Next project: a complete propulsion arm unit for farm spraying drones, with motor, speed controller and folding propeller supplied as one kit for each arm. Our customers build the aircraft and fit our units to them. They want something they can fit, plug in and swap in the field with hand tools. Count on 1,500 units a year. It's a middle-priced product: cost matters, but nobody forgives a motor that quits over a field.

Four units carry a sprayer of about 69 kg. Each has to hold 170 N in hover and reach 360 N at full throttle, at no more than 3,450 rpm because of the noise. In hover it should draw 1,950 W at 60 V; the battery has 18 cells and shows 76 V when fresh. Throttle comes as pulses or over CAN. The neighbouring rotors leave a circle of 1,050 mm for the propeller. Keep the whole thing under 170 mm tall, and at 2.4 kg with its leads. The blades must fold by hand and stay where they're put, however the arm is tilted.

The arm is the customer's carbon tube, 50 mm outside and 46 inside, with a 5.2 mm cross hole 9 mm from its end. The wiring has to run inside it. The units work in spray and dust and get hosed down afterwards, so IP56, from -30 to 50 °C. Crews knock the arm ends against trailers and set them down hard, so protect the motor from that. The pilot also needs a light at the outer end to see which way the aircraft points.

# The design

**What hover and full thrust ask**

The 1,050 mm circle fixes the propeller. A 41 x 14 inch two-blade propeller sweeps 1,043 mm over its tips. Moving enough air for 170 N through that circle takes at least T^1.5 / √(2ρA) = 1.52 kW. I estimate 8 N m at 2,350 rpm, which is 1.97 kW at the shaft. Full thrust should take 17 N m at 3,450 rpm, about 6.1 kW. I size the drive for 18 N m.

The lift also bends the arm. The clamp's rear edge is 170 mm from the motor's axis, so the tube sees 360 N × 0.17 m = 61 N m there.

**A flat motor straight on the propeller**

A small, fast motor with a gearbox would save copper and magnets, but it adds gears, oil and a shaft seal in the spray. I drive the propeller directly from an outrunner.

Torque grows with the square of the air gap's radius, so the stator is wide and flat: 111 mm across, with a 17.85 mm stack. At 18 N m the shear in the gap is 18 / (2π × 0.0555² × 0.01785) = 52 kPa, which is for short bursts; hover needs 23 kPa. A slimmer stator of 70 mm would need a 45 mm stack and would take the unit to 180 mm, over the height limit.

The winding gives 70 rpm/V, or 0.136 N m/A. Hover takes 59 A in the phases and 18 N m takes 132 A. At 3,450 rpm the back-EMF is 49 V, which leaves 11 V of the 60 V to drive the current.

The bell carries 18 vanes under a lid. They draw air up through the bumper, the base and the slots, and throw it out at the rim.

**The path of the lift into the tube**

The hub pulls the bell up against the shaft's head. An M6 screw and a washer under the shaft pass the pull to the lower bearing's inner ring, and its outer ring bears on a step in the base. The screw clamps both inner rings, the spacer between them and the bell into one stack. A wave spring of 80 N under the upper bearing takes up the play.

Four M5 screws hold the base to the mount. The mount takes in 87 mm of tube and grips it in three bands, each with an M3 pinch screw, and an M5 cross screw acts as a shear pin. Bonding the tube in would be lighter, but then a damaged unit costs the customer an arm. The price of the clamp is care: I estimate that the pinch screws hold at 0.6 N m and that the bands yield above 0.9 N m, so the fitting instructions give 0.6 N m.

**Blades that fold and stay put**

A blade weighs 0.18 kg with its centre about 217 mm out. At 361 rad/s it pulls 0.18 × 361² × 0.217 = 5.1 kN on its pivot.

A 10 mm pin standing only in the hub would bend to about 475 MPa (5.1 kN × 9 mm on 97 mm³), more than half its yield from the pull alone. The hub's top plate therefore holds its upper end too. With flapping added I estimate 224 MPa, against a yield of 860 for 17-4PH aged to H1075.

A blade clamped by its own screw would depend on how hard someone tightens it. Here the screw draws the plate down on the pin's end, and a disc spring of 340 N presses the root between two acetal washers. With a friction of 0.2 that holds 340 × 0.2 × 2 × 0.009 = 1.2 N m. The blade's weight on its side asks 0.3 N m. The blades fold from -125° to +100°, between a post and a lug on the hub.

Carbon-epoxy shells over a foam core would be lighter and stiffer, but they need laying up one by one. At 3,000 a year I chose to mould them in PA6-GF30, which proves too weak at the bore, as the check below shows. A solid root 13 mm thick would leave voids, so it is moulded round a 2 mm core of the same nylon, which leaves 5.5 mm on each side.

**The controller in the downwash**

With the controller in the aircraft's body, three phase leads would run the length of the arm and the controller would lose its cooling air. It sits on the mount instead, under the blades, which pass at least 17 mm above its hood.

The board hangs from a milled heat sink with the metal tops of 24 MOSFETs against a soft pad, 1.2 mm thick in a 0.8 mm gap. They are 120 V types, for a battery of 76 V. I expect about 83 W of loss at peak torque.

**Water, cold and knocks**

Controller and light are closed by sponge seals squeezed from 2 to 1.3 mm. The motor stays open and drains. Its stack has epoxy in the slots and on both ends, its winding is varnished, its bearings sealed, and a skirt under the bell overlaps the bearing column.

In the cold the aluminium bell shrinks more than the steel ring pressed on it. The fit is 0.09 mm tight, and 50 K of cooling takes about 0.07 mm of that, so the joint is also bonded.

A foam bumper wraps the outer end and bears on the rim of the motor's base. The light sits in a window in its nose.

**Making 1,500 a year**

Casting dies would not pay at this volume, and the bearing and magnet seats need machining anyway. Base, bell, hub and heat sink are turned or milled from 6061-T6. The mount starts as an extrusion, which already gives its section and most of the tube's bore. The fan cover, controller tray and lamp plate are cut by laser.

Tools go where the count or the shape calls for them: 76,500 laminations are stamped, the controller cover and lens are injection moulded, as the nylon blades would have been, and the bumper is steamed from beads. The laminations are 0.35 mm thick. Thinner sheet would run cooler but needs more stampings.

**Leads, build and service**

Power leads and a five-core cable for pulses and CAN leave the controller through a grommet and drop through the deck. A plastic bridge with two ties carries them over the cross screw into the tube, where they end in keyed plugs. Motor and light have their own plugs under the deck.

The motor is built first, with the rotor let down on a mandrel against the magnets' pull. Motor and controller go on the mount, then the bridge, light and bumper, then hub and blades, and the tube last. Two screws free the top plate and both blades. The motor's screws are reached from below, and its plug once the bumper is off.

**Check against the brief**

- Thrust of 170 and 360 N at up to 3,450 rpm: missed. The estimates of 8 and 17 N m leave the drive's 8 and 18 no reserve in hover and 6% at the top, so the torque must be measured and the stack lengthened if it is higher. At full speed the nylon blades stand only 110 / 85 = 1.3 times their pull, where 2 is due. With stronger blades the thrust is still to be tested.
- 1,950 W in hover: missed. The shaft alone takes 1.97 kW, and with losses I expect about 2.2 kW. A larger circle would be the surest cure. If the losses stay at about 0.23 kW, 1.72 kW is left for the shaft, so for the same thrust the propeller would need about 1,043 × 1.97 / 1.72 = 1,195 mm. Full thrust would then take 17 × 1,195 / 1,043 = 19.5 N m, more than the drive's 18, so the motor would have to grow too and add mass. Can the buyer make that room and carry that mass, or accept 2.2 kW?
- Mass of 2.4 kg with leads: missed. The parts add up to about 2.57 kg, and the leads bring about 0.07, so about 2.64 kg. The carbon blades that the bore calls for are the first saving. To save all 0.24 kg, each would have to weigh 0.06 kg instead of 0.18. Will the buyer accept what remains?
- Propeller circle: met, 1,043 mm of 1,050.
- Height: met, 153 mm from sole to screw heads, under 170.
- Tube, cross hole and wiring inside: met at nominal size, with a 50.15 mm seat, a 5.2 mm hole 9 mm from the tube's end, and plugs up to 26 x 13 mm in the 46 mm bore. The buyer still has to give the tube's tolerance.
- Battery and throttle: to be tested. The board is laid out for 76 V and both inputs, and the firmware stops braking above 85 V.
- Folding by hand and holding: to be tested, with a fourfold margin on paper.
- IP56, -30 to 50 °C, and knocks: IP56 is missed, the rest is to be tested. The power and signal plugs aren't specified as sealed, and the tube's end is open to spray, so sealed ones must replace them before the unit is hose-tested.
- Light at the outer end: fitted; whether the pilot sees it in daylight is to be tested. To show which way the aircraft points, front and rear arms need different colours, which the model doesn't set yet.
- Field swap with hand tools: to be tested. The clamp needs a torque driver, and the aircraft's leads need about 360 mm of slack to bring the plugs out of the tube.
- A motor that doesn't quit over a field: not shown. Its heat at 50 °C and its bearings' life have to be worked out, then proved in an endurance run.
- Middle price: not costed; laying up 3,000 blades a year by hand will raise it.

The weakest spot is the blade's bore. The mean stress beside it is about 22 MPa (5.1 kN on 235 mm²), but I estimate 85 MPa at its edge, so the blades need an overspeed test. Moist PA6-GF30 breaks at about 110 MPa, and a propeller's root should stand twice its pull, here 170 MPa. The blades must therefore be laid up in carbon-epoxy with a solid root, at the price of the hand work, and it is these that must pass the overspeed test. The 10 AWG supply leads bear full throttle only briefly; the time has to be worked out, and thicker ones fitted if flights need more. Without a fuse a short could set the arm alight. The kit must therefore include, though the model doesn't yet, a fast fuse of 150 A for 125 V DC, with its holder, for the battery end of the red lead; it stays in the aircraft and isn't counted in the 2.64 kg. A fuse that opens at full throttle would bring the aircraft down, but loaded to 80% this one carries 120 A, and full throttle draws 109 A. Its derating at 50 °C has to be checked against that. A short draws over 1,000 A, which should open it in about a tenth of a second, while the leads warm by some 20 K. The deck also covers two of the four vents in the motor's foot, which get a drain hole each.

The model that follows still has nylon blades, and I won't release it until they are changed. It also has only the clockwise propeller; two of the four units must turn the other way and need mirrored blades and hub bodies. The buyer's answer on the circle is needed before the new blades are drawn. Then their lay-up has to be worked out, and the pivot checked again: carbon blades bend less, so more of the lift's moment, at worst 180 N × 0.34 m = 61 N m a blade, reaches the pin, the top plate and its M4 screws.

design.py (build123d, millimetres) builds the pieces and their assembly, and ends with product, the parts list, where each made piece names the folder of its shop programs. Its other words: bodies: what moves as one, the first standing still; joins: how the copies of a body hold; joints: a tree, each at 0 in the pose drawn; holds_by: the pair that keeps a setting, or hand, or load; flexible: thin and springy; stops: copies that meet at the end of a range; cables: drawn only; order: each copy with the way it comes from, and how far; show: about six seconds of the product at work; stands: false if it is held, hung or bolted down; mounted: what a wall, door or bench holds; part_of: the larger machine; in_place: wound, tied or threaded where it sits; carries: the load of its use; yearly: how many are made in a year; spec: the ratings, loads, sizes and flows of such a product; drives: what moves each axis; tolerances: datums, sizes and fits that matter, by piece. Part 1 of 2:

FILE: design.py
"""Propulsion arm of an agricultural multirotor: outrunner, speed controller and folding propeller on a clamp for a 50 mm tube."""

import functools
import math

from build123d import *


# ---- Stance: the arm lies along -x, the motor stands on the z axis, the bumper's sole is z = 0
ARM_Z = 39
DECK_Z = 66
ROTOR_ANGLE = 87

# ---- Metric fasteners
PITCH = {2: 0.4, 3: 0.5, 4: 0.7, 5: 0.8, 6: 1.0}
CLEAR = {2: 2.4, 3: 3.4, 4: 4.5, 5: 5.5, 6: 6.6}
CAP_HEAD = {2: (3.8, 2, 1.5), 3: (5.5, 3, 2.5), 4: (7, 4, 3), 5: (8.5, 5, 4)}  # ISO 4762: across, high, key
BUTTON_HEAD = {6: (10.5, 3.3, 4)}  # ISO 7380
LOCKNUT = {5: (8, 4.7, 6.2)}  # ISO 7040: flats, hexagon's height, height
WASHER = {3: (3.2, 7, 0.5), 4: (4.3, 9, 0.8)}  # ISO 7089
SPACER = (3.2, 4.5, 7)  # M3 spacer: it takes a screw's force through foam or plastic
LEAD_IN = 0.4
BUMPER_THREAD, LAMP_THREAD, TRAY_THREAD, CAP_THREAD, BOARD_THREAD, BRIDGE_THREAD = 10, 7, 7, 8, 5, 6  # depths of the blind threads

# ---- Arm tube and mount; the mount's origin is where the tube's axis meets the motor's
TUBE_D, TUBE_BORE, TUBE_REAR = 50, 46, -466  # the tube is the aircraft's, and runs on to its frame
TUBE_STOP = -83
SEAT_D = 50.15  # seat for a 50 mm arm tube, +0.10 to +0.20
PROFILE_BORE = 49.4
MOUNT_R, MOUNT_REAR = 28, -170
MOUNT_FRONT = 42
DECK = DECK_Z - ARM_Z
WINDOWS, WINDOW_TOP, WINDOW_R = ((-160, -132), (-123, -98)), 12, 8
CHANNEL_FROM, CHANNEL_EDGE = -79, 7
PINCH_XS, PINCH_Z, PINCH_W, KEEL, KEEL_CORNER, SLIT = (-165, -127.5, -88.5), -30.5, 12, -34, 0.5, 2
CROSS_X, CROSS_D = -92, 5.2  # the cross screw is a shear pin, and its locknut is only run up snug
LUG_XS, LUG_Y, LUG_R, LUG_T, LUG_BLEND = (-162, -93), 33, 3.8, 7, 3.2
CABLE_WAY, DECK_CORNER = (-85, -37, 31), 5.2  # from, to, width
DECK_WINDOW_W = 34  # under the controller, between the bands
MOTOR_PCD, MOTOR_SEAT, MOTOR_SPOT = 60, 21, 10  # four M5
DRAINS = ((-28.5, 0), (28.5, 0))  # under the two vents of the motor's foot that the deck covers
TRAY_SEAT = (6.5, 3.5)
BUMPER_SCREW = (-35, 63)
LAMP_SCREW_Y, LAMP_SCREW_Z = 21.5, 60

# ---- Bearings, 6002
BEARING_BORE, BEARING_D, BEARING_W = 15, 32, 9
INNER_RING_D, OUTER_RING_BORE = 20.4, 21
PRESS_SEAT_D = 31.98  # the middle of 32 N7, for the lower bearing
LOWER_BEARING_Z, UPPER_BEARING_Z = 73, 96.5
SPRING_FITTED, SPRING_T, SPRING_D, SPRING_BORE = 1.5, 0.45, 31.6, 26.5
SPACER_D, SPACER_BORE, SPACER_LEAD, SPACER_COLLAR = 19.5, 15.1, 0.6, (27.4, 2)  # the collar keeps it centred in the column until the shaft comes
SPACER_L = UPPER_BEARING_Z - LOWER_BEARING_Z - BEARING_W
RETAINER_D, RETAINER_T = 20, 2.5
CAP_D, CAP_T, CAP_PCD, CAP_BORE, CAP_PLAY = 46, 2, 39, 27, 0.1
CAP_RIM_D, CAP_NOSE_D = CAP_D - 0.1, BEARING_D - 0.1

# ---- Motor base; heights from its foot
FOOT_R, FOOT_H = 36, 10
FOOT_FLATS = 55  # the bumper's tail slides past them
RIM_R, RIM_HEEL_R, RIM_KNEE, RIM_TOP = 59, 56, 14, 17
TROUGH_R, TROUGH_FLOOR = 56, 12.5
SHOULDER_R, STATOR_SEAT_D, WELL_R, WELL_FLOOR = 39.5, 75.95, 35.8, 13
COLUMN_R, COLUMN_TOP, STEP_BORE = 19, 40.3, 28
BASE_VENTS, BASE_VENT_RS, BASE_SPOKE = 12, (41, 54), 4
FOOT_VENT_RS, FOOT_SPOKE, VENT_CORNER = (23.5, 33.5), 10, 3.2
KEY_R, KEY_DEPTH = 3, 1.2

# ---- Stator, 111 x 18, 36 slots
STATOR_D, STATOR_BORE, STATOR_Z, SLOTS = 111, 76, 86, 36
LAMINATION_T, LAMINATIONS = 0.35, 51
STACK = LAMINATION_T * LAMINATIONS
YOKE_R, TOOTH_W, SHOE_R, SLOT_MOUTH = 41.5, 4.2, 54.2, 2
COIL_RS, COIL_GAP, COIL_HEAD = (42.3, 53.6), 0.3, 3
INSULATION_T, INSULATION_RS = 0.25, (40, 55.2)  # epoxy in the slots and on both ends of the stack
LINK_RS, LINK_H = (43, 47), 2  # the ring of connections under the coils

# ---- Rotor, 42 poles; the bell's heights are from the ring's upper edge
RING_D, RING_BORE, RING_Z, RING_H = 120, 116.4, 84, 23.5
BELL_Z = RING_Z + RING_H
POLES, AIR_GAP, MAGNET_W, MAGNET_L = 42, 0.5, 7.2, 19
SPIGOT_D, SPIGOT_H, SPIGOT_BORE = 116.49, 3, 112.8  # 0.09 tight in the ring
COMB_D, COMB_H, COMB_NOTCH = 116.3, 2.5, MAGNET_W + 0.15  # teeth under the spigot space the magnets, which seat between them
BELL_UNDER = SPIGOT_H + COMB_H
FAN_FOOT_R, FAN_TOP_R, FAN_SILL, FAN_H = 60.6, 62.3, 1.2, 9
VANES, VANE_W, VANE_FROM, VANE_UNDER, VANE_CORNER = 18, 2.8, 46, 0.5, 3.2
BOSS_R, SKIRT_RS, BOSS_UNDER, NOSE_R = 22, (19.7, 21.2), -0.5, 10
NOSE_Z = UPPER_BEARING_Z + BEARING_W - BELL_Z
BELL_BORE, PASSAGE_R = 16, 56
FAN_D, FAN_T = 125, 1.5  # lid and vaned bell are two pieces
HUB_Z = BELL_Z + FAN_H + FAN_T
JOURNAL_D, SHAFT_SEAT_D, SHAFT_Z, SHAFT_LEAD = 14.99, 16.04, 73.5, 0.8
SHAFT_HEAD_D, SHAFT_HEAD_H, SHAFT_DIMPLE = 18.96, 6.5, (8, 4)
SHAFT_SEAT_FROM, SHAFT_HEAD_FROM = BELL_Z + NOSE_Z + 1 - SHAFT_Z, BELL_Z + FAN_H - SHAFT_Z
SHAFT_THREAD = 16  # M6

# ---- Propeller hub; outlines are quarters, from the tip to the middle
PIVOT_R, HUB_PCD, HUB_BORE = 48.5, 28, 19
HUB_T, HUB_FLOOR, HUB_WELL, HUB_NOTCH = 11.5, 5, (29, 35.5, 5), (16, 8.5, 3)  # the notch's width, floor and corner
HUB_OUTLINE = ((64, 9.5), (49, 15.5), (26, 15.5), (13, 20))
POST_X, POST_D = 19.5, 9
HUB_SLOT, HUB_SLOT_Z, HUB_SLOT_H, HUB_SLOT_DEPTH = (6, 16), 1.5, 3, 1.5  # low in each side: between its centres, and across its round ends
HUB_HOLLOW = (29, 12, 23, 8, 3.2)  # middle, length, width, depth, corner
PLATE_OUTLINE = ((64, 9.5), (49, 15.5), (29, 15.5), (17, 7.3))
PLATE_CROWN = ((60.5, 6.2), *PLATE_OUTLINE[2:])
PLATE_POCKET = ((40.5, 5.7), (30, 9), (22.5, 5.5))
PLATE_T, PLATE_STEP, POCKET_DEPTH, POCKET_CORNER, WAIST_POCKET, PLATE_EDGE = 4.5, 2.5, 1.5, 2.2, (35, 7.4), 0.5
# Each pin stands fast in the hub, and the top plate is screwed down hard on its end. The blade turns on it in a bush; a disc spring alone sets the friction
PIN_BORE, PIN_SEAT_D, PIN_D, PIN_HEAD, PIN_IN_PLATE, PIN_THREAD = 10, 10.03, 9.95, (13, 2), 3, 10
HEAD_SEAT = (13.5, 2.2)
BUSH, ROOT_BORE = (10, 12, 12), 11.95  # ISO 3547
DISC_SPRING, DISC_FITTED = (11.2, 22.5, 0.6), 1  # DIN 2093 C 22.5, 1.4 high when free
THRUST_WASHER, FRICTION_WASHER = (10.05, 24, 1), (10.2, 24, 0.5)
SPRING_ROOM_D, SPRING_FLOOR = 24.3, HUB_T - THRUST_WASHER[2] - DISC_FITTED
ROOT_T = 13
HUB_GAP = ROOT_T + 2 * FRICTION_WASHER[2]
BLADE_Z = HUB_Z + HUB_T + HUB_GAP / 2
PLATE_Z = HUB_Z + HUB_T + HUB_GAP
PIN_TOP = HUB_T + HUB_GAP + PIN_IN_PLATE
FOLD = (-125, 100)  # forward until the leading edge meets the post, back until the root meets the lug
STOP_LUG, STOP_LUG_FROM, STOP_FACE = (6.5, 5, 4.5), 10, 20  # along the folded blade, across it, high; the root's flank is straight so far

# ---- Blade, 41 x 14 inch, clockwise from above; its origin is the middle of the root on the pivot
# It is solid, as such blades are: it pulls 2.4 kN at the rated thrust and 5.1 kN at top speed
ROOT_EYE_R, ROOT_HEEL_R, ROOT_HEEL, ROOT_PAD = 15, 17.5, (17, 20), ((41, 0), (16.5, 11.5))  # the heel's reach and width; the pad's point and shoulder
ROOT_WIDEST, TRAILING_EDGE = -2, 0.8
# Over 6 thick the nylon would leave voids, so root and shank are moulded round a hot first shot of the same nylon
CORE_OUTLINE = ((-13.5, -8), (-4, -12), (36, -19.5), (56, -19), (75, -9), (75, -3), (52, 5), (30, 5), (4, 11.5), (-4, 12), (-13.5, 8))
CORE_T, CORE_BORE, CORE_CREASE = 2, 15, (58, 15, 12)  # it follows the pitch: where its crease crosses the span, at what angle, and how far it is bent up
CORE_PIP_D, CORE_PIPS = 3, (*((10.5, y, side) for y in (-5, 5) for side in (-1, 1)), (33, 0, -1))  # they hold it in the blade's mould
# radius, leading edge ahead, trailing edge behind, their heights, thickness, camber
BLADE_ROWS = (
    (40, 11, 10, 0.5, -1, 6, 0.2),
    (50, 15.5, 12, 0.5, -2, 8, 0.4),
    (62, 18.5, 14, 0.7, -2.6, 9.5, 0.8),
    (75, 21, 17, 1.5, -5.3, 9.6, 1.7),
    (90, 24.5, 25, 3, -9, 8.8, 3),
    (105, 27.5, 35, 4.5, -13.3, 7.4, 4),
    (120, 30, 44, 6, -17, 6.2, 4.6),
    (140, 33, 52, 6.7, -19.3, 6, 4.9),
    (165, 34.5, 55, 7, -18.6, 6, 4.8),
    (200, 33, 54.5, 7, -16.6, 6, 4.5),
    (260, 29, 48.5, 6.4, -12.8, 5.9, 3.8),
    (340, 23, 40, 4.4, -9.5, 5, 3),
    (420, 17.5, 31, 1.6, -7.9, 3.8, 2.3),
    (480, 13, 26.5, -1, -8, 2.7, 1.8),
    (502, 11, 25.5, -2.2, -8.3, 2.3, 1.5),
    (507, 9.5, 26, -3.5, -9, 2.3, 1.2),
    (511, 2, 26.5, -6.5, -10.7, 2.4, 0.8),
    (516, -9, 27, -11.3, -13.8, 2.2, 0.3),
    (520.5, -18, 27.5, -15.5, -16.7, 1.6, 0.1),
)
BLADE_STATIONS = (*range(40, 160, 10), *range(160, 480, 20), 476, 487, 494, 499, 502, 504.5, 507, 509, 511, 513.5, 516, 518.5, 520.5)

# ---- Speed controller; x from its middle, heights from the deck
ESC_X = -125
SINK_L, SINK_W, SINK_WALL, SINK_CORNER = 120, 51, 2, 2
TRAY_T, GASKET_T, GASKET_FITTED, GASKET_WEB = 2, 2, 1.3, 3.2  # closed-cell sponge, squeezed 35%
SINK_RIM = TRAY_T + GASKET_FITTED
SINK_ROOF, SINK_SHOULDER = 19, 20.7
JOINT_ROOM = (49, 17, 24, 0.3)  # over the wires' solder joints: middle, length, width, depth
TRAY_SCREW, CORNER_BLOCK, STAND_OFF_D = (56.2, 21.7), 8.5, 5
FINS, FIN_PITCH, FIN_GAP = 8, 6.3, 3
FIN_OUTLINE = ((-58, 28.5), (-4, 28.5), (-1.5, 31), (45.5, 31), (49.5, 27), (52.5, 27), (58, 21.5))
CROSS_CUTS, CROSS_CUT_W, FIN_ROUND = (-46.5, -29.5, -12), 2.5, 2
BOARD_T, BOARD_PLAY, BOARD_HOLE, WIRE_HOLE = 2, 0.5, 2.2, 4
BOARD_SCREWS = tuple((x, side * fin * FIN_PITCH) for x, fin in ((45.5, 2.5), (-35.3, 1.5)) for side in (-1, 1))  # under the fins
BOARD_POST_D = 5
PAD_SPAN, PAD_W, PAD_T, PAD_FITTED = (-27, 40), 43, 1.2, 0.8  # soft gap filler
MOSFET_H = 0.9  # Dual Cool 88; their metal tops press on the pad
PAD_Z = SINK_ROOF - PAD_FITTED
BOARD_BACK = PAD_Z - MOSFET_H
GROMMET_X, GROMMET, GROMMET_LIP, GROMMET_FLANGE = 48.8, (13, 27, 4), 1, 1.5
GROMMET_GRIP = 0.4  # a grommet's holes are so much smaller than their leads
PHASE_D, POWER_D, SIGNAL_D, LIGHT_D = 4, 5, 3, 2.4  # 10 AWG in thin fluoropolymer, 10 AWG in silicone, five cores, two cores
PHASE_HOLES = tuple((3, y) for y in (-8, 0, 8))
POWER_HOLES = ((-2.5, -3.3), (-2.5, 3.3))
SIGNAL_HOLE, LIGHT_HOLE = (-2.5, 9.7), (-2.5, -9.7)
PHASE_PADS = tuple((53, y) for y in (-9.5, 0, 9.5))
POWER_PADS = ((44.8, -4.8), (44.8, 4.8))
SIGNAL_PADS, LIGHT_PADS, CORE_HOLE = tuple((41 + 1.8 * k, 10.3) for k in range(5)), ((45.4, -10.3), (47.2, -10.3)), 0.6
COVER_L, COVER_W, COVER_WALL, COVER_H, COVER_CORNER = 125.4, 56, 1.8, 22.9, 2.5
HOOD_SPAN, HOOD_H, HOOD_RAKE = (6, 46), 33.3, (0.7, 2.5)
COVER_WINDOW = (117.4, 48.4)
COVER_LUG_H, COVER_LUG_BORE, COVER_BAND, COVER_RIB = SPACER[2], SPACER[1] + 0.2, 1, (3, 1.5)
DRAFT = 1

# ---- Bumper: height, nose, half width, crease, half width at the tail, fullness
BUMPER_ROWS = (
    (0, 56, 50, -26, 30, 2.6),
    (12, 62, 56, -25, 33.5, 2.6),
    (28, 67.5, 63, -22, 38, 2.55),
    (46, 71.5, 68.5, -20, 41.3, 2.5),
    (63, 74, 72, -18, 43, 2.45),
)
BUMPER_CROWN = (DECK_Z + FOOT_H, 63, 67, -18, 41.5, 2.1)  # it lies against the rim of the motor's base, which takes a landing
BUMPER_TAIL = ((-45, 0), (-84, 43), (-86, 63), (-85, BUMPER_CROWN[0]))
BUMPER_NOTCH = ((-25, 0), (-24.5, 10), (17, 10), (27, 0))
CRADLE_FLOOR, CRADLE_W, CRADLE_CORNER, CRADLE_FRONT = 6, 54.2, 15, 50.5
PLENUM_X, PLENUM_LOW, PLENUM_HIGH = 4, (56, 62, 8), (62, 92, 22)
DISH_R, DISH_FLOOR = 52, 70
SLOT_W, SLOT_FLOOR = 7.6, MOUNT_R + SPACER[2]
BUMPER_EDGE = 3

# ---- Light; x to the right and y up, seen from the front
LAMP_Z = 29
LAMP_PLATE_T, LAMP_PLATE_W, LAMP_PLATE_SPAN = 3, 53.6, (-22.5, 36)
LENS_OUTLINE = ((17.5, 20), (21.5, 2), (19, -13.5), (0, -21.5))
LENS_CORNERS = (6, 20, 10, 20)
LENS_WALL, LENS_FLANGE, LENS_FLANGE_T, LENS_FOOT_D = 2, 1.5, 2, 4.6
LENS_SCREWS, LENS_EAR = tuple((side * x, y) for x, y in ((23.6, 13), (23.6, -7)) for side in (-1, 1)), 3
LENS_SWEEP_R, LENS_SWEEP_AT = 200, (44, -175.5)
FLUTES, FLUTE_PITCH, FLUTE_H = 15, 3, 0.4
LIGHT_BOARD_D, LIGHT_BOARD_T, LIGHT_SCREWS = 33, 1.6, ((-11, -5), (11, -5))
LEDS = ((-8, 8), (8, 8), (0, -11))
LAMP_GROMMET_D = 8

POWER_PLUG, SIGNAL_PLUG = (-410, 34, 26, 13), (-370, 14, 13, 3)  # place, length, width, height
# ---- Plugs under the deck, at which motor and light part from the controller
PHASE_PLUG, PHASE_PLUG_X, PHASE_PLUG_Z = (9, 27, 26), -sum(LINK_RS) / 2, 39
PLUG_FLANGE, PLUG_BARB, PLUG_ARM = 1.5, (0.5, 3), (1, 23)  # a barb's reach and length; its arm's thickness and length
LIGHT_PLUG, LIGHT_PLUG_AT, LIGHT_LEAD_Y = (36, 8, 7), (28, 0, LAMP_Z), -17.5
# ---- Cable bridge, under the channel's edges: it holds the phase plug, and carries the harness over the cross screw into the tube, where two ties grip it
BRIDGE_T, BRIDGE_TOP = 3, ARM_Z + CHANNEL_EDGE
BRIDGE_OUTLINE = ((-35, 27.5), (-70, 27.5), (-70, 19), (-82, 19), (-86, 12), (-124, 12))
BRIDGE_SCREWS = tuple((x, side * 25.6) for x in (-64, -41) for side in (-1, 1))
BRIDGE_WINDOW, BRIDGE_WINDOW_X, BRIDGE_PLAY = (12, 29, 2), -72, 0.1  # the controller's half of the plug passes through it
TIE_XS, TIE, TIE_HEAD, TIE_WAIST = (-104, -116), (3.6, 1.1), (5.5, 5, 3), 18

BOTTOM = (Align.CENTER, Align.CENTER, Align.MIN)
TOP = (Align.CENTER, Align.CENTER, Align.MAX)


# ---------------------------------------------------------------- shared features
def around(pcd, count=4, start=45):
    """Points on a bolt circle."""
    return [(pcd / 2 * math.cos(a), pcd / 2 * math.sin(a)) for a in (math.radians(start + 360 * k / count) for k in range(count))]


def corners(x, y):
    return [(x, y), (-x, y), (-x, -y), (x, -y)]


def both_sides(half):
    """An outline from its half at +y, which runs toward -x."""
    return [*half, *((x, -y) for x, y in reversed(half) if y)]


def both_ends(quarter):
    return both_sides([*quarter, *((-x, y) for x, y in reversed(quarter))])


def rounded_polygon(points, radius):
    with BuildSketch() as outline:
        Polygon(*points, align=None)
        fillet(outline.vertices(), radius)
    return outline.sketch


def turned(*points):
    """A solid of revolution about z through (radius, height) points."""
    with BuildPart() as part:
        with BuildSketch(Plane.XZ):
            Polygon(*points, align=None)
        revolve(axis=Axis.Z)
    return part.part


def ring(bore, outside, height, edge=0):
    with BuildPart() as part:
        Cylinder(outside / 2, height, align=BOTTOM)
        if edge:
            chamfer(part.edges().filter_by(GeomType.CIRCLE), edge)
        Cylinder(bore / 2, height, align=BOTTOM, mode=Mode.SUBTRACT)
    return part.part


def drill_depth(size, thread):
    """How deep the tap drill goes under a blind thread."""
    return thread + 2 * PITCH[size]


def tapped(size, thread):
    """A blind tapped hole, down from z = 0."""
    core = (size - PITCH[size]) / 2
    return turned((0, 0), (size / 2, 0), (size / 2, -thread), (core, -thread), (core, -drill_depth(size, thread)), (0, -drill_depth(size, thread)))


def vents(radii, count, spoke, corner, start=0):
    """Openings in a ring between straight spokes; the first is centred on start."""
    with BuildSketch() as openings:
        Circle(radii[1])
        Circle(radii[0], mode=Mode.SUBTRACT)
        with PolarLocations(radii[1] / 2 + 5, count, start + 180 / count):
            Rectangle(radii[1], spoke, mode=Mode.SUBTRACT)
        fillet(openings.vertices(), corner)
    return openings.sketch


# ---------------------------------------------------------------- mount
def mount_section():
    """The extruded profile, across the arm."""
    rail = LUG_Y + LUG_R
    with BuildSketch() as section:
        Circle(MOUNT_R)
        Rectangle(2 * MOUNT_R, MOUNT_R, align=(Align.CENTER, Align.MIN))
        with Locations((0, DECK)):
            Rectangle(2 * MOUNT_R, MOUNT_R, align=(Align.CENTER, Align.MIN), mode=Mode.SUBTRACT)
            Rectangle(2 * rail, LUG_T, align=(Align.CENTER, Align.MAX))
        Rectangle(PINCH_W, -KEEL, align=(Align.CENTER, Align.MAX))
        fillet(section.vertices().group_by(Axis.Y)[0], KEEL_CORNER)
        Circle(PROFILE_BORE / 2, mode=Mode.SUBTRACT)
    return section.sketch


def mount_plan():
    """The deck with its four lugs, from above."""
    with BuildSketch() as plan:
        with Locations((MOUNT_REAR, 0)):
            Rectangle(MOUNT_FRONT - MOUNT_REAR, 2 * MOUNT_R, align=(Align.MIN, Align.CENTER))
        with Locations([(x, 0) for x in LUG_XS]):
            SlotCenterToCenter(2 * LUG_Y, 2 * LUG_R, rotation=90)
        fillet([v for v in plan.vertices() if abs(abs(v.Y) - MOUNT_R) < 0.01 and MOUNT_REAR + 1 < v.X < 0], LUG_BLEND)
    return plan.sketch


def deck_openings():
    """The cable way, and two windows that save weight."""
    with BuildSketch() as openings:
        for start, end, width in (CABLE_WAY, *((start + 1, end - 1, DECK_WINDOW_W) for start, end in WINDOWS)):
            with Locations((start, 0)):
                RectangleRounded(end - start, width, DECK_CORNER, align=(Align.MIN, Align.CENTER))
    return openings.sketch


def tray_screws():
    return [(ESC_X + x, y) for x, y in corners(*TRAY_SCREW)]


def make_mount():
    with BuildPart() as mount:
        with BuildSketch(Plane.YZ.offset(MOUNT_REAR)):
            add(mount_section())
        extrude(amount=MOUNT_FRONT - MOUNT_REAR)
        extrude(mount_plan(), amount=-KEEL, both=True, mode=Mode.INTERSECT)
        with Locations(Plane.YZ.offset(MOUNT_REAR)):  # the tube's seat
            Cylinder(SEAT_D / 2, TUBE_STOP - MOUNT_REAR, align=BOTTOM, mode=Mode.SUBTRACT)
            Cone(SEAT_D / 2 + LEAD_IN, SEAT_D / 2, LEAD_IN, align=BOTTOM, mode=Mode.SUBTRACT)
        with BuildSketch(Plane.XZ):  # windows between the three bands, and the open channel under the motor
            for start, end, top in (*((*w, WINDOW_TOP) for w in WINDOWS), (CHANNEL_FROM, MOUNT_FRONT + 20, CHANNEL_EDGE)):
                with Locations((start, top)):
                    RectangleRounded(end - start, 3 * MOUNT_R, WINDOW_R, align=(Align.MIN, Align.MAX))
        extrude(amount=MOUNT_R + 1, both=True, mode=Mode.SUBTRACT)
        Box(-3 * MOUNT_REAR, SLIT, -2 * KEEL, align=TOP, mode=Mode.SUBTRACT)
        with Locations([Plane((x, 0, PINCH_Z), z_dir=(0, 1, 0)) for x in PINCH_XS]):
            Cylinder(CLEAR[3] / 2, PINCH_W / 2, align=BOTTOM, mode=Mode.SUBTRACT)
            Cylinder(3 / 2, PINCH_W / 2, align=TOP, mode=Mode.SUBTRACT)
        with Locations(Plane((CROSS_X, 0, 0), z_dir=(0, 1, 0))):
            Cylinder(CROSS_D / 2, 3 * MOUNT_R, mode=Mode.SUBTRACT)
        with BuildSketch():  # openings, pilot for the motor, motor screws, drains
            add(deck_openings())
            Circle(CAP_D / 2)
            with Locations(*around(MOTOR_PCD), *DRAINS):
                Circle(CLEAR[5] / 2)
        extrude(amount=DECK, mode=Mode.SUBTRACT)
        with Locations(around(MOTOR_PCD)):
            Cylinder(MOTOR_SPOT / 2, MOTOR_SEAT, align=BOTTOM, mode=Mode.SUBTRACT)
        with Locations((0, 0, DECK)):
            Cone(CAP_D / 2, CAP_D / 2 + LEAD_IN, LEAD_IN, align=TOP, mode=Mode.SUBTRACT)
            with Locations([(x, side * LUG_Y) for x in LUG_XS for side in (-1, 1)]):
                Cylinder(3 / 2, LUG_T, align=TOP, mode=Mode.SUBTRACT)
            with Locations([p for p in tray_screws() if p[0] > MOUNT_REAR]):  # room for the tray's screw heads
                Cylinder(TRAY_SEAT[0] / 2, TRAY_SEAT[1], align=TOP, mode=Mode.SUBTRACT)
        with Locations([Plane((BUMPER_SCREW[0], side * MOUNT_R, BUMPER_SCREW[1] - ARM_Z), z_dir=(0, side, 0)) for side in (-1, 1)]):
            add(tapped(3, BUMPER_THREAD), mode=Mode.SUBTRACT)
        with Locations([Plane((MOUNT_FRONT, side * LAMP_SCREW_Y, LAMP_SCREW_Z - ARM_Z), z_dir=(1, 0, 0)) for side in (-1, 1)]):
            add(tapped(3, LAMP_THREAD), mode=Mode.SUBTRACT)
        with Locations([Plane((x, y, CHANNEL_EDGE), z_dir=(0, 0, -1)) for x, y in BRIDGE_SCREWS]):
            add(tapped(2, BRIDGE_THREAD), mode=Mode.SUBTRACT)
    return mount.part


def make_cable_bridge():
    with BuildPart() as bridge:
        with BuildSketch():
            add(rounded_polygon(both_sides(BRIDGE_OUTLINE), 2))
            with Locations((BRIDGE_WINDOW_X, 0)):
                RectangleRounded(*BRIDGE_WINDOW, mode=Mode.SUBTRACT)
            with Locations((PHASE_PLUG_X, 0)):
                RectangleRounded(PHASE_PLUG[0] + 2 * BRIDGE_PLAY, PHASE_PLUG[1] + 2 * BRIDGE_PLAY, 0.5, mode=Mode.SUBTRACT)
            with Locations([(x, y + math.copysign(2, y)) for x, y in BRIDGE_SCREWS]):
                SlotCenterToCenter(4, CLEAR[2], rotation=90, mode=Mode.SUBTRACT)
            with Locations([(x, side * (TIE_WAIST / 2 + 4)) for x in TIE_XS for side in (-1, 1)]):
                RectangleRounded(TIE[0] + 1.4, 8, 0.5, mode=Mode.SUBTRACT)
        extrude(amount=BRIDGE_T)
    return bridge.part


def make_arm_tube():
    with BuildPart() as tube:
        with BuildSketch(Plane.YZ):
            Circle(TUBE_D / 2)
            Circle(TUBE_BORE / 2, mode=Mode.SUBTRACT)
        extrude(amount=TUBE_REAR - TUBE_STOP)
        with Locations(Plane((CROSS_X - TUBE_STOP, 0, 0), z_dir=(0, 1, 0))):
            Cylinder(CROSS_D / 2, 2 * TUBE_D, mode=Mode.SUBTRACT)
    return tube.part


# ---------------------------------------------------------------- stator side of the motor
LOWER_SEAT = LOWER_BEARING_Z + BEARING_W - DECK_Z
UPPER_SEAT = UPPER_BEARING_Z - SPRING_FITTED - DECK_Z
STATOR_SHOULDER = STATOR_Z - DECK_Z
STATOR_SEAT_TOP = STATOR_SHOULDER + 18
KEY_AT = STATOR_BORE / 2 + KEY_R - KEY_DEPTH


def make_motor_base():
    bore, tight, seat, c = BEARING_D / 2, PRESS_SEAT_D / 2, STATOR_SEAT_D / 2, LEAD_IN
    with BuildPart() as base:
        add(turned((tight + c, 0), (FOOT_R - c, 0), (FOOT_R, c), (FOOT_R, FOOT_H), (RIM_HEEL_R, FOOT_H), (RIM_R, RIM_KNEE), (RIM_R, RIM_TOP),
                   (SHOULDER_R, RIM_TOP), (SHOULDER_R, STATOR_SHOULDER), (seat, STATOR_SHOULDER), (seat, STATOR_SEAT_TOP - c), (seat - c, STATOR_SEAT_TOP),
                   (COLUMN_R, STATOR_SEAT_TOP), (COLUMN_R, COLUMN_TOP), (bore + c, COLUMN_TOP), (bore, COLUMN_TOP - c), (bore, UPPER_SEAT),
                   (STEP_BORE / 2, UPPER_SEAT), (STEP_BORE / 2, LOWER_SEAT), (tight, LOWER_SEAT), (tight, c)))
        for inner, outer, floor in ((COLUMN_R, WELL_R, WELL_FLOOR), (SHOULDER_R, TROUGH_R, TROUGH_FLOOR)):
            with Locations((0, 0, floor)):
                add(ring(2 * inner, 2 * outer, COLUMN_TOP), mode=Mode.SUBTRACT)
        with GridLocations(1, FOOT_FLATS + FOOT_R, 1, 2):
            Box(2 * FOOT_R, FOOT_R, FOOT_H, align=BOTTOM, mode=Mode.SUBTRACT)
        extrude(vents(BASE_VENT_RS, BASE_VENTS, BASE_SPOKE, VENT_CORNER), amount=RIM_TOP, mode=Mode.SUBTRACT)
        extrude(vents(FOOT_VENT_RS, 4, FOOT_SPOKE, VENT_CORNER), amount=RIM_TOP, mode=Mode.SUBTRACT)
        with Locations((KEY_AT, 0, STATOR_SHOULDER)):  # keyway for the stator
            Cylinder(KEY_R, COLUMN_TOP, align=BOTTOM, mode=Mode.SUBTRACT)
        with Locations(around(MOTOR_PCD)):
            Cylinder(5 / 2, WELL_FLOOR, align=BOTTOM, mode=Mode.SUBTRACT)
        with Locations([Plane((x, y, 0), z_dir=(0, 0, -1)) for x, y in around(CAP_PCD, start=0)]):
            add(tapped(3, CAP_THREAD), mode=Mode.SUBTRACT)
    return base.part


def slot_outline(reach):
    """One slot about +x, from the yoke out through its mouth."""
    half = math.pi / SLOTS

    def flank(r):
        a = half - math.asin(TOOTH_W / 2 / r)
        return r * math.cos(a), r * math.sin(a)

    return both_sides([(reach, SLOT_MOUTH / 2), (SHOE_R + 0.3, SLOT_MOUTH / 2), flank(SHOE_R), flank(YOKE_R)])


def make_lamination():
    with BuildPart() as lamination:
        with BuildSketch():
            Circle(STATOR_D / 2)
            Circle(STATOR_BORE / 2, mode=Mode.SUBTRACT)
            with Locations((KEY_AT, 0)):
                Circle(KEY_R - 0.1)
            with PolarLocations(0, SLOTS, 180 / SLOTS):
                Polygon(*slot_outline(STATOR_D / 2 + 1), align=None, mode=Mode.SUBTRACT)
        extrude(amount=LAMINATION_T)
    return lamination.part


def make_slot_insulation():
    """It leaves the bore and the poles' faces bare."""
    with BuildPart() as insulation:
        for grow, mode in ((INSULATION_T, Mode.ADD), (0, Mode.SUBTRACT)):  # the coated stack, less the stack
            with BuildSketch(mode=Mode.PRIVATE) as slot:
                Polygon(*slot_outline(STATOR_D / 2 + 1), align=None)
                if grow:
                    offset(amount=-grow, kind=Kind.INTERSECTION)
            with BuildSketch():
                Circle(INSULATION_RS[1])
                Circle(INSULATION_RS[0], mode=Mode.SUBTRACT)
                with PolarLocations(0, SLOTS, 180 / SLOTS):
                    add(slot.sketch, mode=Mode.SUBTRACT)
            extrude(amount=STACK / 2 + grow, both=True, mode=mode)
    return insulation.part


def make_stator_winding():
    """36 coils in three phases, and the ring of their connections."""
    with BuildPart() as coil:
        for r in COIL_RS:
            with BuildSketch(Plane.YZ.offset(r)):
                RectangleRounded(2 * r * math.tan(math.pi / SLOTS) - COIL_GAP, STACK + 2 * COIL_HEAD, COIL_HEAD)
        loft()
        Box(3 * STATOR_D, TOOTH_W + 2 * INSULATION_T, STACK + 2 * INSULATION_T, mode=Mode.SUBTRACT)
    with BuildPart() as winding:
        with Locations((0, 0, -STACK / 2 - COIL_HEAD - LINK_H + 0.5)):
            add(ring(2 * LINK_RS[0], 2 * LINK_RS[1], LINK_H))
        with PolarLocations(0, SLOTS):
            add(coil.part)
    return winding.part


CAP_NOSE = LOWER_BEARING_Z - CAP_PLAY - DECK_Z + CAP_T


def make_bearing_cap():
    rim, nose, c = CAP_RIM_D / 2, CAP_NOSE_D / 2, LEAD_IN
    with BuildPart() as cap:
        add(turned((0, 0), (rim - c, 0), (rim, c), (rim, CAP_T), (nose, CAP_T), (nose, CAP_NOSE - c), (nose - c, CAP_NOSE), (CAP_BORE / 2, CAP_NOSE), (CAP_BORE / 2, CAP_T), (0, CAP_T)))
        with Locations(around(CAP_PCD, start=0)):
            Cylinder(CLEAR[3] / 2, CAP_T, align=BOTTOM, mode=Mode.SUBTRACT)
    return cap.part


def make_bearing_outer_ring():
    return ring(OUTER_RING_BORE, BEARING_D, BEARING_W, 0.3)


def make_bearing_inner_ring():
    return ring(BEARING_BORE, INNER_RING_D, BEARING_W)


def make_wave_spring():
    """Three waves, drawn 0.15 into the step and into the bearing that they press on."""
    rise = SPRING_FITTED + 0.3 - SPRING_T
    edges = [Edge.make_spline([Vector(x, y, rise / 2 * (1 + math.cos(k * math.pi / 4)) - 0.15) for k, (x, y) in enumerate(around(d, 24))], periodic=True, parameters=list(range(25)))
             for d in (SPRING_BORE, SPRING_D)]
    with BuildPart() as spring:
        add(Solid.extrude(Face.make_surface_from_curves(*edges), (0, 0, SPRING_T)))
    return spring.part


# ---------------------------------------------------------------- rotor
def make_shaft():
    journal, seat, head, c = JOURNAL_D / 2, SHAFT_SEAT_D / 2, SHAFT_HEAD_D / 2, LEAD_IN
    top = SHAFT_HEAD_FROM + SHAFT_HEAD_H
    with BuildPart() as shaft:
        add(turned((0, 0), (journal - SHAFT_LEAD, 0), (journal, SHAFT_LEAD), (journal, SHAFT_SEAT_FROM), (seat, SHAFT_SEAT_FROM + 1), (seat, SHAFT_HEAD_FROM),
                   (head, SHAFT_HEAD_FROM), (head, top - c), (head - c, top), (0, top)))
        with Locations((0, 0, top)):
            Cylinder(SHAFT_DIMPLE[0] / 2, SHAFT_DIMPLE[1], align=TOP, mode=Mode.SUBTRACT)
        with Locations(Plane((0, 0, 0), z_dir=(0, 0, -1))):
            add(tapped(6, SHAFT_THREAD), mode=Mode.SUBTRACT)
    return shaft.part


def make_bearing_spacer():
    bore, lead, outside, collar = SPACER_BORE / 2, SPACER_LEAD, SPACER_D / 2, SPACER_COLLAR[0] / 2
    half = ((bore, lead), (bore + lead, 0), (outside - 0.3, 0), (outside, 0.3), *((r, (SPACER_L - SPACER_COLLAR[1]) / 2) for r in (outside, collar)))
    return turned(*half, *((r, SPACER_L - z) for r, z in reversed(half)))


def make_retaining_washer():
    return ring(CLEAR[6], RETAINER_D, RETAINER_T, 0.3)


def make_rotor_ring():
    return ring(RING_BORE, RING_D, RING_H, 0.3)


def make_magnet():
    """An arc about the motor's axis, on +x."""
    with BuildPart() as magnet:
        with BuildSketch():
            Circle(RING_BORE / 2 - 0.03)
            Circle(STATOR_D / 2 + AIR_GAP, mode=Mode.SUBTRACT)
            Rectangle(RING_D, MAGNET_W, align=(Align.MIN, Align.CENTER), mode=Mode.INTERSECT)
        extrude(amount=MAGNET_L)
    return magnet.part


def fan_passages(outer):
    """The air's way between the vanes, out to a radius; every second vane runs in to the boss as a spoke."""
    with BuildSketch() as passages:
        Circle(outer)
        Circle(BOSS_R, mode=Mode.SUBTRACT)
        with PolarLocations(outer / 2 + 5, VANES // 2):
            Rectangle(outer, VANE_W, mode=Mode.SUBTRACT)
        with PolarLocations(VANE_FROM + outer / 2, VANES // 2, 360 / VANES):
            SlotOverall(outer, VANE_W, mode=Mode.SUBTRACT)
        fillet([v for v in passages.vertices() if not BOSS_R + 1 < math.hypot(v.X, v.Y) < outer - 1], VANE_CORNER)
    return passages.sketch


def make_rotor_bell():
    bore, spigot, comb, c = BELL_BORE / 2, SPIGOT_D / 2, COMB_D / 2, LEAD_IN
    with BuildPart() as bell:
        add(turned((bore, NOSE_Z), (NOSE_R, NOSE_Z), (NOSE_R, BOSS_UNDER), (SKIRT_RS[0], BOSS_UNDER), (SKIRT_RS[0], -BELL_UNDER), (SKIRT_RS[1], -BELL_UNDER),
                   (SKIRT_RS[1], VANE_UNDER), (SPIGOT_BORE / 2, VANE_UNDER), (SPIGOT_BORE / 2, -BELL_UNDER), (comb - c, -BELL_UNDER), (comb, c - BELL_UNDER),
                   (comb, -SPIGOT_H), (spigot, c - SPIGOT_H), (spigot, 0), (FAN_FOOT_R, 0), (FAN_TOP_R, FAN_H), (bore + c, FAN_H), (bore, FAN_H - c)))
        with BuildSketch(Plane.XY.offset(-BELL_UNDER)):
            with PolarLocations(comb - 1, POLES):
                Rectangle(4, COMB_NOTCH)
        extrude(amount=COMB_H, mode=Mode.SUBTRACT)
        extrude(fan_passages(PASSAGE_R), amount=FAN_H, mode=Mode.SUBTRACT)
        with BuildSketch(Plane.XY.offset(FAN_SILL)):
            add(fan_passages(FAN_TOP_R + 2 * VANE_CORNER))
        extrude(amount=FAN_H, mode=Mode.SUBTRACT)
        with Locations(around(HUB_PCD)):
            Cylinder(4 / 2, 3 * FAN_H, mode=Mode.SUBTRACT)
    return bell.part


def make_fan_cover():
    with BuildPart() as cover:
        with BuildSketch():
            Circle(FAN_D / 2)
            Circle(HUB_BORE / 2 + 0.1, mode=Mode.SUBTRACT)
            with Locations(around(HUB_PCD)):
                Circle(CLEAR[4] / 2, mode=Mode.SUBTRACT)
        extrude(amount=FAN_T)
    return cover.part


# ---------------------------------------------------------------- propeller
PIVOTS = ((PIVOT_R, 0), (-PIVOT_R, 0))


def hub_plan():
    return rounded_polygon(both_ends(HUB_OUTLINE), 5)


def stop_lugs():
    """Each lies along the flank of its blade's root when that is folded back."""
    with BuildSketch() as lugs:
        with Locations([Rot(0, 0, turn) * Pos(PIVOT_R, 0) * Rot(0, 0, FOLD[1]) * Pos(STOP_LUG_FROM, ROOT_EYE_R) for turn in (0, 180)]):
            RectangleRounded(*STOP_LUG[:2], 1, align=(Align.MIN, Align.MIN))
    return lugs.sketch


HUB_SLOT_Y = HUB_OUTLINE[-1][1] - HUB_SLOT_DEPTH + HUB_SLOT[1] / 2


def make_hub_body():
    with BuildPart() as hub:
        extrude(hub_plan(), amount=HUB_T)
        extrude(stop_lugs(), amount=HUB_T + STOP_LUG[2])
        with Locations((POST_X, 0, HUB_T), (-POST_X, 0, HUB_T)):
            Cylinder(POST_D / 2, HUB_GAP, align=BOTTOM)
        with BuildSketch(Plane.XY.offset(HUB_FLOOR)):
            RectangleRounded(*HUB_WELL)
        extrude(amount=HUB_T, mode=Mode.SUBTRACT)
        with BuildSketch(Plane.XZ):  # the well's rims carry the blades' pull, so their notches are rounded
            with Locations((0, HUB_NOTCH[1])):
                RectangleRounded(HUB_NOTCH[0], HUB_T, HUB_NOTCH[2], align=(Align.CENTER, Align.MIN))
        extrude(amount=HUB_WELL[1], both=True, mode=Mode.SUBTRACT)
        Cylinder(HUB_BORE / 2, HUB_T, align=BOTTOM, mode=Mode.SUBTRACT)
        Cone(HUB_BORE / 2 + LEAD_IN, HUB_BORE / 2, LEAD_IN, align=BOTTOM, mode=Mode.SUBTRACT)
        with Locations(around(HUB_PCD)):
            Cylinder(CLEAR[4] / 2, HUB_T, align=BOTTOM, mode=Mode.SUBTRACT)
        with Locations(*PIVOTS):
            Cylinder(PIN_BORE / 2, HUB_T, align=BOTTOM, mode=Mode.SUBTRACT)
            Cylinder(HEAD_SEAT[0] / 2, HEAD_SEAT[1], align=BOTTOM, mode=Mode.SUBTRACT)
        with Locations([(x, y, SPRING_FLOOR) for x, y in PIVOTS]):
            Cylinder(SPRING_ROOM_D / 2, HUB_T - SPRING_FLOOR, align=BOTTOM, mode=Mode.SUBTRACT)
        with BuildSketch(Plane.XY.offset(HUB_SLOT_Z)):
            with Locations((0, HUB_SLOT_Y), (0, -HUB_SLOT_Y)):
                SlotCenterToCenter(*HUB_SLOT)
        extrude(amount=HUB_SLOT_H, mode=Mode.SUBTRACT)
        with BuildSketch():
            with Locations((HUB_HOLLOW[0], 0), (-HUB_HOLLOW[0], 0)):
                RectangleRounded(HUB_HOLLOW[1], HUB_HOLLOW[2], HUB_HOLLOW[4])
        extrude(amount=HUB_HOLLOW[3], mode=Mode.SUBTRACT)
    return hub.part


def plate_plan():
    return rounded_polygon(both_ends(PLATE_OUTLINE), 4.2)


def plate_crown():
    return rounded_polygon(both_ends(PLATE_CROWN), 4.2)


def plate_pockets():
    with BuildSketch() as pockets:
        RectangleRounded(*WAIST_POCKET, POCKET_CORNER)
        with PolarLocations(0, 2):
            add(rounded_polygon(both_sides(PLATE_POCKET), POCKET_CORNER))
    return pockets.sketch


def make_hub_top_plate():
    with BuildPart() as plate:
        extrude(plate_plan(), amount=PLATE_STEP)
        extrude(plate_crown(), amount=PLATE_T)  # the ends step down round a narrower crown
        with BuildSketch(Plane.XY.offset(PLATE_T)):
            add(plate_pockets())
        extrude(amount=-POCKET_DEPTH, mode=Mode.SUBTRACT)
        chamfer(plate.faces().sort_by(Axis.Z)[-1].edges(), PLATE_EDGE)
        with Locations(*PIVOTS):
            Cylinder(CLEAR[4] / 2, PLATE_T, align=BOTTOM, mode=Mode.SUBTRACT)
            Cylinder(PIN_BORE / 2, PIN_IN_PLATE, align=BOTTOM, mode=Mode.SUBTRACT)
    return plate.part


PIN_FOOT, PIN_EDGE = HEAD_SEAT[1] - PIN_HEAD[1], 0.2


def make_pivot_pin():
    """Heights are the hub's."""
    head, seat, journal, c = PIN_HEAD[0] / 2, PIN_SEAT_D / 2, PIN_D / 2, PIN_EDGE
    with BuildPart() as pin:
        add(turned((0, PIN_FOOT), (head - c, PIN_FOOT), (head, PIN_FOOT + c), (head, HEAD_SEAT[1]), (seat, HEAD_SEAT[1]), (seat, SPRING_FLOOR - 0.5), (journal, SPRING_FLOOR),
                   (journal, PIN_TOP - c), (journal - c, PIN_TOP), (0, PIN_TOP)))
        with Locations((0, 0, PIN_TOP)):
            add(tapped(4, PIN_THREAD), mode=Mode.SUBTRACT)
    return pin.part


def make_disc_spring():
    """Drawn 0.15 into the hub and into the washer that it presses on."""
    bore, outside, sheet = DISC_SPRING
    low, high = -0.15, DISC_FITTED + 0.15
    return turned((bore / 2, low), (outside / 2, high - sheet), (outside / 2, high), (bore / 2, low + sheet))


def make_thrust_washer():
    return ring(*THRUST_WASHER)


def make_friction_washer():
    return ring(*FRICTION_WASHER)


def make_root_bush():
    return ring(*BUSH, 0.3)


def blade_row(radius):
    """The row at any radius, on curves that pass through the given rows and never overshoot them."""
    rates = [[(v - u) / (b[0] - a[0]) for u, v in zip(a, b)] for a, b in zip(BLADE_ROWS, BLADE_ROWS[1:])]
    slopes = [rates[0], *([2 * p * q / (p + q) if p * q > 0 else 0 for p, q in zip(a, b)] for a, b in zip(rates, rates[1:])), rates[-1]]
    k = max(i for i, row in enumerate(BLADE_ROWS[:-1]) if row[0] <= radius)
    h = BLADE_ROWS[k + 1][0] - BLADE_ROWS[k][0]
    t = (radius - BLADE_ROWS[k][0]) / h
    return [(1 + 2 * t) * (1 - t) ** 2 * a + t * (1 - t) ** 2 * h * p + t * t * (3 - 2 * t) * b + t * t * (t - 1) * h * q
            for a, b, p, q in zip(BLADE_ROWS[k], BLADE_ROWS[k + 1], slopes[k], slopes[k + 1])]


def airfoil_point(radius, s, side):
    """A point at the share s of the chord: side 1 on top, -1 below, 0 on the camber line. NACA four-digit thickness."""
    _, lead, trail, z_lead, z_trail, thick, camber = blade_row(radius)
    half = 5 * thick * (0.2969 * math.sqrt(s) - 0.126 * s - 0.3516 * s**2 + 0.2843 * s**3 - 0.1036 * s**4) + TRAILING_EDGE / 2 * s
    return Vector(radius - PIVOT_R, (lead + trail) * s - lead, z_lead + (z_trail - z_lead) * s + 4 * camber * s * (1 - s) + side * half)


def airfoil(radius):
    points = [airfoil_point(radius, (k / 8) ** 2, 1 if k > 0 else -1) for k in range(-8, 9)]
    return Face(Wire([Edge.make_spline(points, parameters=list(range(17))), Edge.make_line(points[-1], points[0])]))


def root_plan(with_stop):
    """An eye with a heel, which runs out in a pointed pad; its lower half has a straight flank for the stop."""
    x, y = ROOT_PAD[-1]
    tangent = around(2 * ROOT_EYE_R, 1, math.degrees(math.atan2(y, x) + math.acos(ROOT_EYE_R / math.hypot(x, y))))
    with BuildSketch() as plan:
        Circle(ROOT_HEEL_R)
        Rectangle(2 * ROOT_HEEL[0], ROOT_HEEL[1], mode=Mode.INTERSECT)
        Circle(ROOT_EYE_R)
        Polygon(*both_sides([*ROOT_PAD, *tangent]), align=None)
        if with_stop:
            Polygon((0, 0), ROOT_PAD[0], (STOP_FACE, ROOT_EYE_R), (0, ROOT_EYE_R), align=None)
        fillet([v for v in plan.vertices() if not -1 < v.X < ROOT_EYE_R / 2], 1.5)
    return plan.sketch


def root_half(side):
    """From the root's widest level up to its top, or down to its sole."""
    widest = Plane((0, 0, ROOT_WIDEST), z_dir=(0, 0, side))
    with BuildPart() as half:
        with BuildSketch(Plane.XY.offset(ROOT_WIDEST)):
            add(root_plan(side < 0))
        extrude(amount=side * ROOT_T / 2 - ROOT_WIDEST)
        draft(half.faces().filter_by(Plane.XY, reverse=True), widest, DRAFT)
    return half.part


@functools.cache
def blade_body():
    with BuildPart() as blade:
        loft([airfoil(radius) for radius in BLADE_STATIONS])
        add([root_half(1), root_half(-1)])
    return blade.part


def core_sheet(low, high):
    """What lies between two heights over the middle of the root core."""
    x, skew, bend = CORE_CREASE
    middle = ((-60, 0), (0, 0), (60, 60 * math.tan(math.radians(bend))))
    with BuildPart() as sheet:
        with BuildSketch(Pos(x, 0) * Rot(0, 0, skew) * Plane((0, 0, 0), x_dir=(0, -1, 0), z_dir=(-1, 0, 0)).location):
            Polygon(*((u, v + low) for u, v in middle), *((u, v + high) for u, v in middle[::-1]), align=None)
        extrude(amount=120, both=True)
    return sheet.part

def make_root_core():
    with BuildPart() as core:
        extrude(rounded_polygon(CORE_OUTLINE, 3), amount=ROOT_T, both=True)
        add(core_sheet(-CORE_T / 2, CORE_T / 2), mode=Mode.INTERSECT)
        Cylinder(CORE_BORE / 2, ROOT_T, mode=Mode.SUBTRACT)
        with Locations([Plane((x, y, 0), z_dir=(0, 0, side)) for x, y, side in CORE_PIPS]):
            Cone(CORE_PIP_D / 2, CORE_PIP_D / 2 - 0.4, ROOT_T / 2, align=BOTTOM)
    return core.part


def make_blade():
    with BuildPart() as blade:
        add(blade_body())
        add(make_root_core(), mode=Mode.SUBTRACT)
        Cylinder(ROOT_BORE / 2, 2 * ROOT_T, mode=Mode.SUBTRACT)
    return blade.part


# ---------------------------------------------------------------- speed controller
FIN_FIELD = FINS * FIN_PITCH - FIN_GAP
COVER_LUGS = [(x - ESC_X, side * LUG_Y) for x in LUG_XS for side in (-1, 1)]
COVER_SOLE = Plane.XY.offset(TRAY_T)


def sink_room(inset=0):
    """The room in the heat sink, between the blocks in its corners."""
    x, y = SINK_L / 2 - SINK_WALL - inset, SINK_W / 2 - SINK_WALL - inset
    bx, by = SINK_L / 2 - CORNER_BLOCK - inset, SINK_W / 2 - CORNER_BLOCK - inset
    with BuildSketch() as room:
        Polygon(*both_ends(((x, by), (bx, by), (bx, y))), align=None)
        fillet([v for v in room.vertices() if abs(v.X) + abs(v.Y) > bx + by + 1], 3.2 - inset)
        fillet([v for v in room.vertices() if abs(abs(v.X) - bx) + abs(abs(v.Y) - by) < 0.01], 3 + inset)
    return room.sketch


def joint_room():
    with BuildSketch() as room:
        with Locations((JOINT_ROOM[0], 0)):
            RectangleRounded(JOINT_ROOM[1], JOINT_ROOM[2], 3.2)
    return room.sketch


def make_heat_sink():
    with BuildPart() as sink:
        with BuildSketch(Plane.XY.offset(SINK_RIM)):
            RectangleRounded(SINK_L, SINK_W, SINK_CORNER)
        extrude(amount=SINK_SHOULDER - SINK_RIM)
        with BuildSketch(Plane.XZ) as fin:
            Polygon((FIN_OUTLINE[0][0], SINK_SHOULDER), (FIN_OUTLINE[-1][0], SINK_SHOULDER), *FIN_OUTLINE[::-1], align=None)
            with Locations([(x, SINK_SHOULDER) for x in CROSS_CUTS]):
                Rectangle(CROSS_CUT_W, HOOD_H, mode=Mode.SUBTRACT)
            fillet([v for v in fin.sketch_local.vertices() if v.Y > SINK_SHOULDER + 1 and v.X < FIN_OUTLINE[1][0] - 1], FIN_ROUND)
        extrude(amount=FIN_FIELD / 2, both=True)
        with BuildSketch(Plane.XY.offset(SINK_SHOULDER)):
            with GridLocations(1, FIN_PITCH, 1, FINS - 1):
                Rectangle(SINK_L, FIN_GAP)
        extrude(amount=HOOD_H, mode=Mode.SUBTRACT)
        extrude(sink_room(), amount=SINK_ROOF, mode=Mode.SUBTRACT)
        extrude(joint_room(), amount=SINK_ROOF + JOINT_ROOM[3], mode=Mode.SUBTRACT)
        with Locations([(x, y, BOARD_BACK) for x, y in BOARD_SCREWS]):
            Cylinder(BOARD_POST_D / 2, SINK_ROOF - BOARD_BACK, align=BOTTOM)
        with Locations([Plane((x, y, BOARD_BACK), z_dir=(0, 0, -1)) for x, y in BOARD_SCREWS]):
            add(tapped(2, BOARD_THREAD), mode=Mode.SUBTRACT)
        with Locations([(x, y, TRAY_T) for x, y in corners(*TRAY_SCREW)]):  # the stand-offs set the gasket's squeeze
            Cylinder(STAND_OFF_D / 2, GASKET_FITTED, align=BOTTOM)
        with Locations([Plane((x, y, TRAY_T), z_dir=(0, 0, -1)) for x, y in corners(*TRAY_SCREW)]):
            add(tapped(3, TRAY_THREAD), mode=Mode.SUBTRACT)
    return sink.part


def lug_bars():
    with BuildSketch() as bars:
        with Locations([(x - ESC_X, 0) for x in LUG_XS]):
            SlotCenterToCenter(2 * LUG_Y, 2 * LUG_R, rotation=90)
    return bars.sketch


def make_controller_tray():
    """Its four ears are screwed to the mount's lugs."""
    with BuildPart() as tray:
        with BuildSketch():
            RectangleRounded(SINK_L, SINK_W, SINK_CORNER)
            add(lug_bars())
            with Locations(*corners(*TRAY_SCREW), *COVER_LUGS):
                Circle(CLEAR[3] / 2, mode=Mode.SUBTRACT)
            with Locations((GROMMET_X, 0)):
                RectangleRounded(*GROMMET, mode=Mode.SUBTRACT)
        extrude(amount=TRAY_T)
    return tray.part


def make_controller_gasket():
    """It runs inside the four screws."""
    with BuildPart() as gasket:
        with BuildSketch():
            add(sink_room(-SINK_WALL))
            add(sink_room(GASKET_WEB - SINK_WALL + 0.2), mode=Mode.SUBTRACT)
        extrude(amount=GASKET_T)
    return gasket.part


def make_thermal_pad():
    with BuildPart() as pad:
        with BuildSketch():
            RectangleRounded(PAD_SPAN[1] - PAD_SPAN[0], PAD_W, 1)
        extrude(amount=PAD_T)
    return pad.part


def make_controller_board():
    """It hangs under the heat sink: the MOSFETs toward it, the tall parts toward the tray."""
    with BuildPart() as board:
        with BuildSketch():
            add(sink_room(BOARD_PLAY))
            with Locations(*BOARD_SCREWS):
                Circle(BOARD_HOLE / 2, mode=Mode.SUBTRACT)
            with Locations(*PHASE_PADS, *POWER_PADS):
                Circle(WIRE_HOLE / 2, mode=Mode.SUBTRACT)
        extrude(amount=BOARD_T)
    return board.part


GROMMET_HOLES = (*((p, PHASE_D) for p in PHASE_HOLES), *((p, POWER_D) for p in POWER_HOLES), (SIGNAL_HOLE, SIGNAL_D), (LIGHT_HOLE, LIGHT_D))


def make_cable_grommet():
    length, width, corner = GROMMET
    with BuildPart() as grommet:
        with BuildSketch():
            RectangleRounded(length + 0.4, width + 0.4, corner + 0.2)  # squeezed in the tray's opening
        extrude(amount=TRAY_T)
        for z in (-GROMMET_FLANGE, TRAY_T):
            with BuildSketch(Plane.XY.offset(z)):
                RectangleRounded(length + 2 * GROMMET_LIP, width + 2 * GROMMET_LIP, corner + GROMMET_LIP)
            extrude(amount=GROMMET_FLANGE)
        for place, d in GROMMET_HOLES:
            with Locations(place):
                Cylinder((d - GROMMET_GRIP) / 2, 10 * TRAY_T, mode=Mode.SUBTRACT)
    return grommet.part


def cover_body(wall):
    """The skirt and the hood; with a wall, the room under them, open at both ends of the hood."""
    with BuildPart() as body:
        with BuildSketch(COVER_SOLE):
            RectangleRounded(COVER_L - 2 * wall, COVER_W - 2 * wall, max(COVER_CORNER - wall, 1.2))
        extrude(amount=HOOD_H - TRAY_T - wall, taper=DRAFT)
        rise = (HOOD_H - COVER_H + wall) / (HOOD_H - COVER_H)
        with BuildSketch(Plane.XZ):
            for end, way, rake in zip(HOOD_SPAN, (-1, 1), HOOD_RAKE):
                Polygon(*((end, HOOD_H), (end + way * rake * rise, COVER_H - wall), (way * COVER_L, COVER_H - wall), (way * COVER_L, HOOD_H))[::way], align=None)
        extrude(amount=COVER_W, both=True, mode=Mode.SUBTRACT)
    return body.part


def make_controller_cover():
    with BuildPart() as cover:
        add(cover_body(0))
        with BuildSketch(COVER_SOLE):  # the band between the lugs
            with Locations((sum(LUG_XS) / 2 - ESC_X, 0)):
                Rectangle(LUG_XS[1] - LUG_XS[0], COVER_W + 2 * COVER_BAND)
        extrude(amount=COVER_LUG_H - 0.5, taper=DRAFT)
        with BuildSketch(COVER_SOLE):
            add(lug_bars())
        extrude(amount=COVER_LUG_H, taper=DRAFT)
        with BuildSketch(COVER_SOLE):  # ribs at the rear corners
            with Locations((-COVER_L / 2 - 0.3, 0)):
                RectangleRounded(COVER_RIB[0] + 0.3, COVER_W + 2 * COVER_RIB[1], 1, align=(Align.MIN, Align.CENTER))
        extrude(amount=COVER_H - TRAY_T, taper=DRAFT)
        add(cover_body(COVER_WALL), mode=Mode.SUBTRACT)
        with BuildSketch(Plane.XY.offset(COVER_H - COVER_WALL - 0.1)):  # the fins stand through its rim
            RectangleRounded(*COVER_WINDOW, 0.5)
        extrude(amount=COVER_WALL + 1, taper=-DRAFT, mode=Mode.SUBTRACT)
        with Locations([(x, y, TRAY_T) for x, y in COVER_LUGS]):
            Cylinder(COVER_LUG_BORE / 2, COVER_LUG_H, align=BOTTOM, mode=Mode.SUBTRACT)
    return cover.part


# ---------------------------------------------------------------- light
def shield(grow=0):
    """The outline of the lens."""
    points = [*LENS_OUTLINE, *((-x, y) for x, y in LENS_OUTLINE[-2::-1])]
    with BuildSketch() as outline:
        Polygon(*points[::-1], align=None)
        for (x, y), radius in zip(LENS_OUTLINE, LENS_CORNERS):
            fillet([v for v in outline.vertices() if abs(abs(v.X) - x) + abs(v.Y - y) < 0.01], radius)
        if grow:
            offset(amount=grow)
    return outline.sketch


def lens_flange():
    with BuildSketch() as flange:
        add(shield(LENS_FLANGE))
        for x, y in LENS_SCREWS[1::2]:
            with Locations((0, y)):
                SlotCenterToCenter(2 * x, 2 * LENS_EAR)
    return flange.sketch
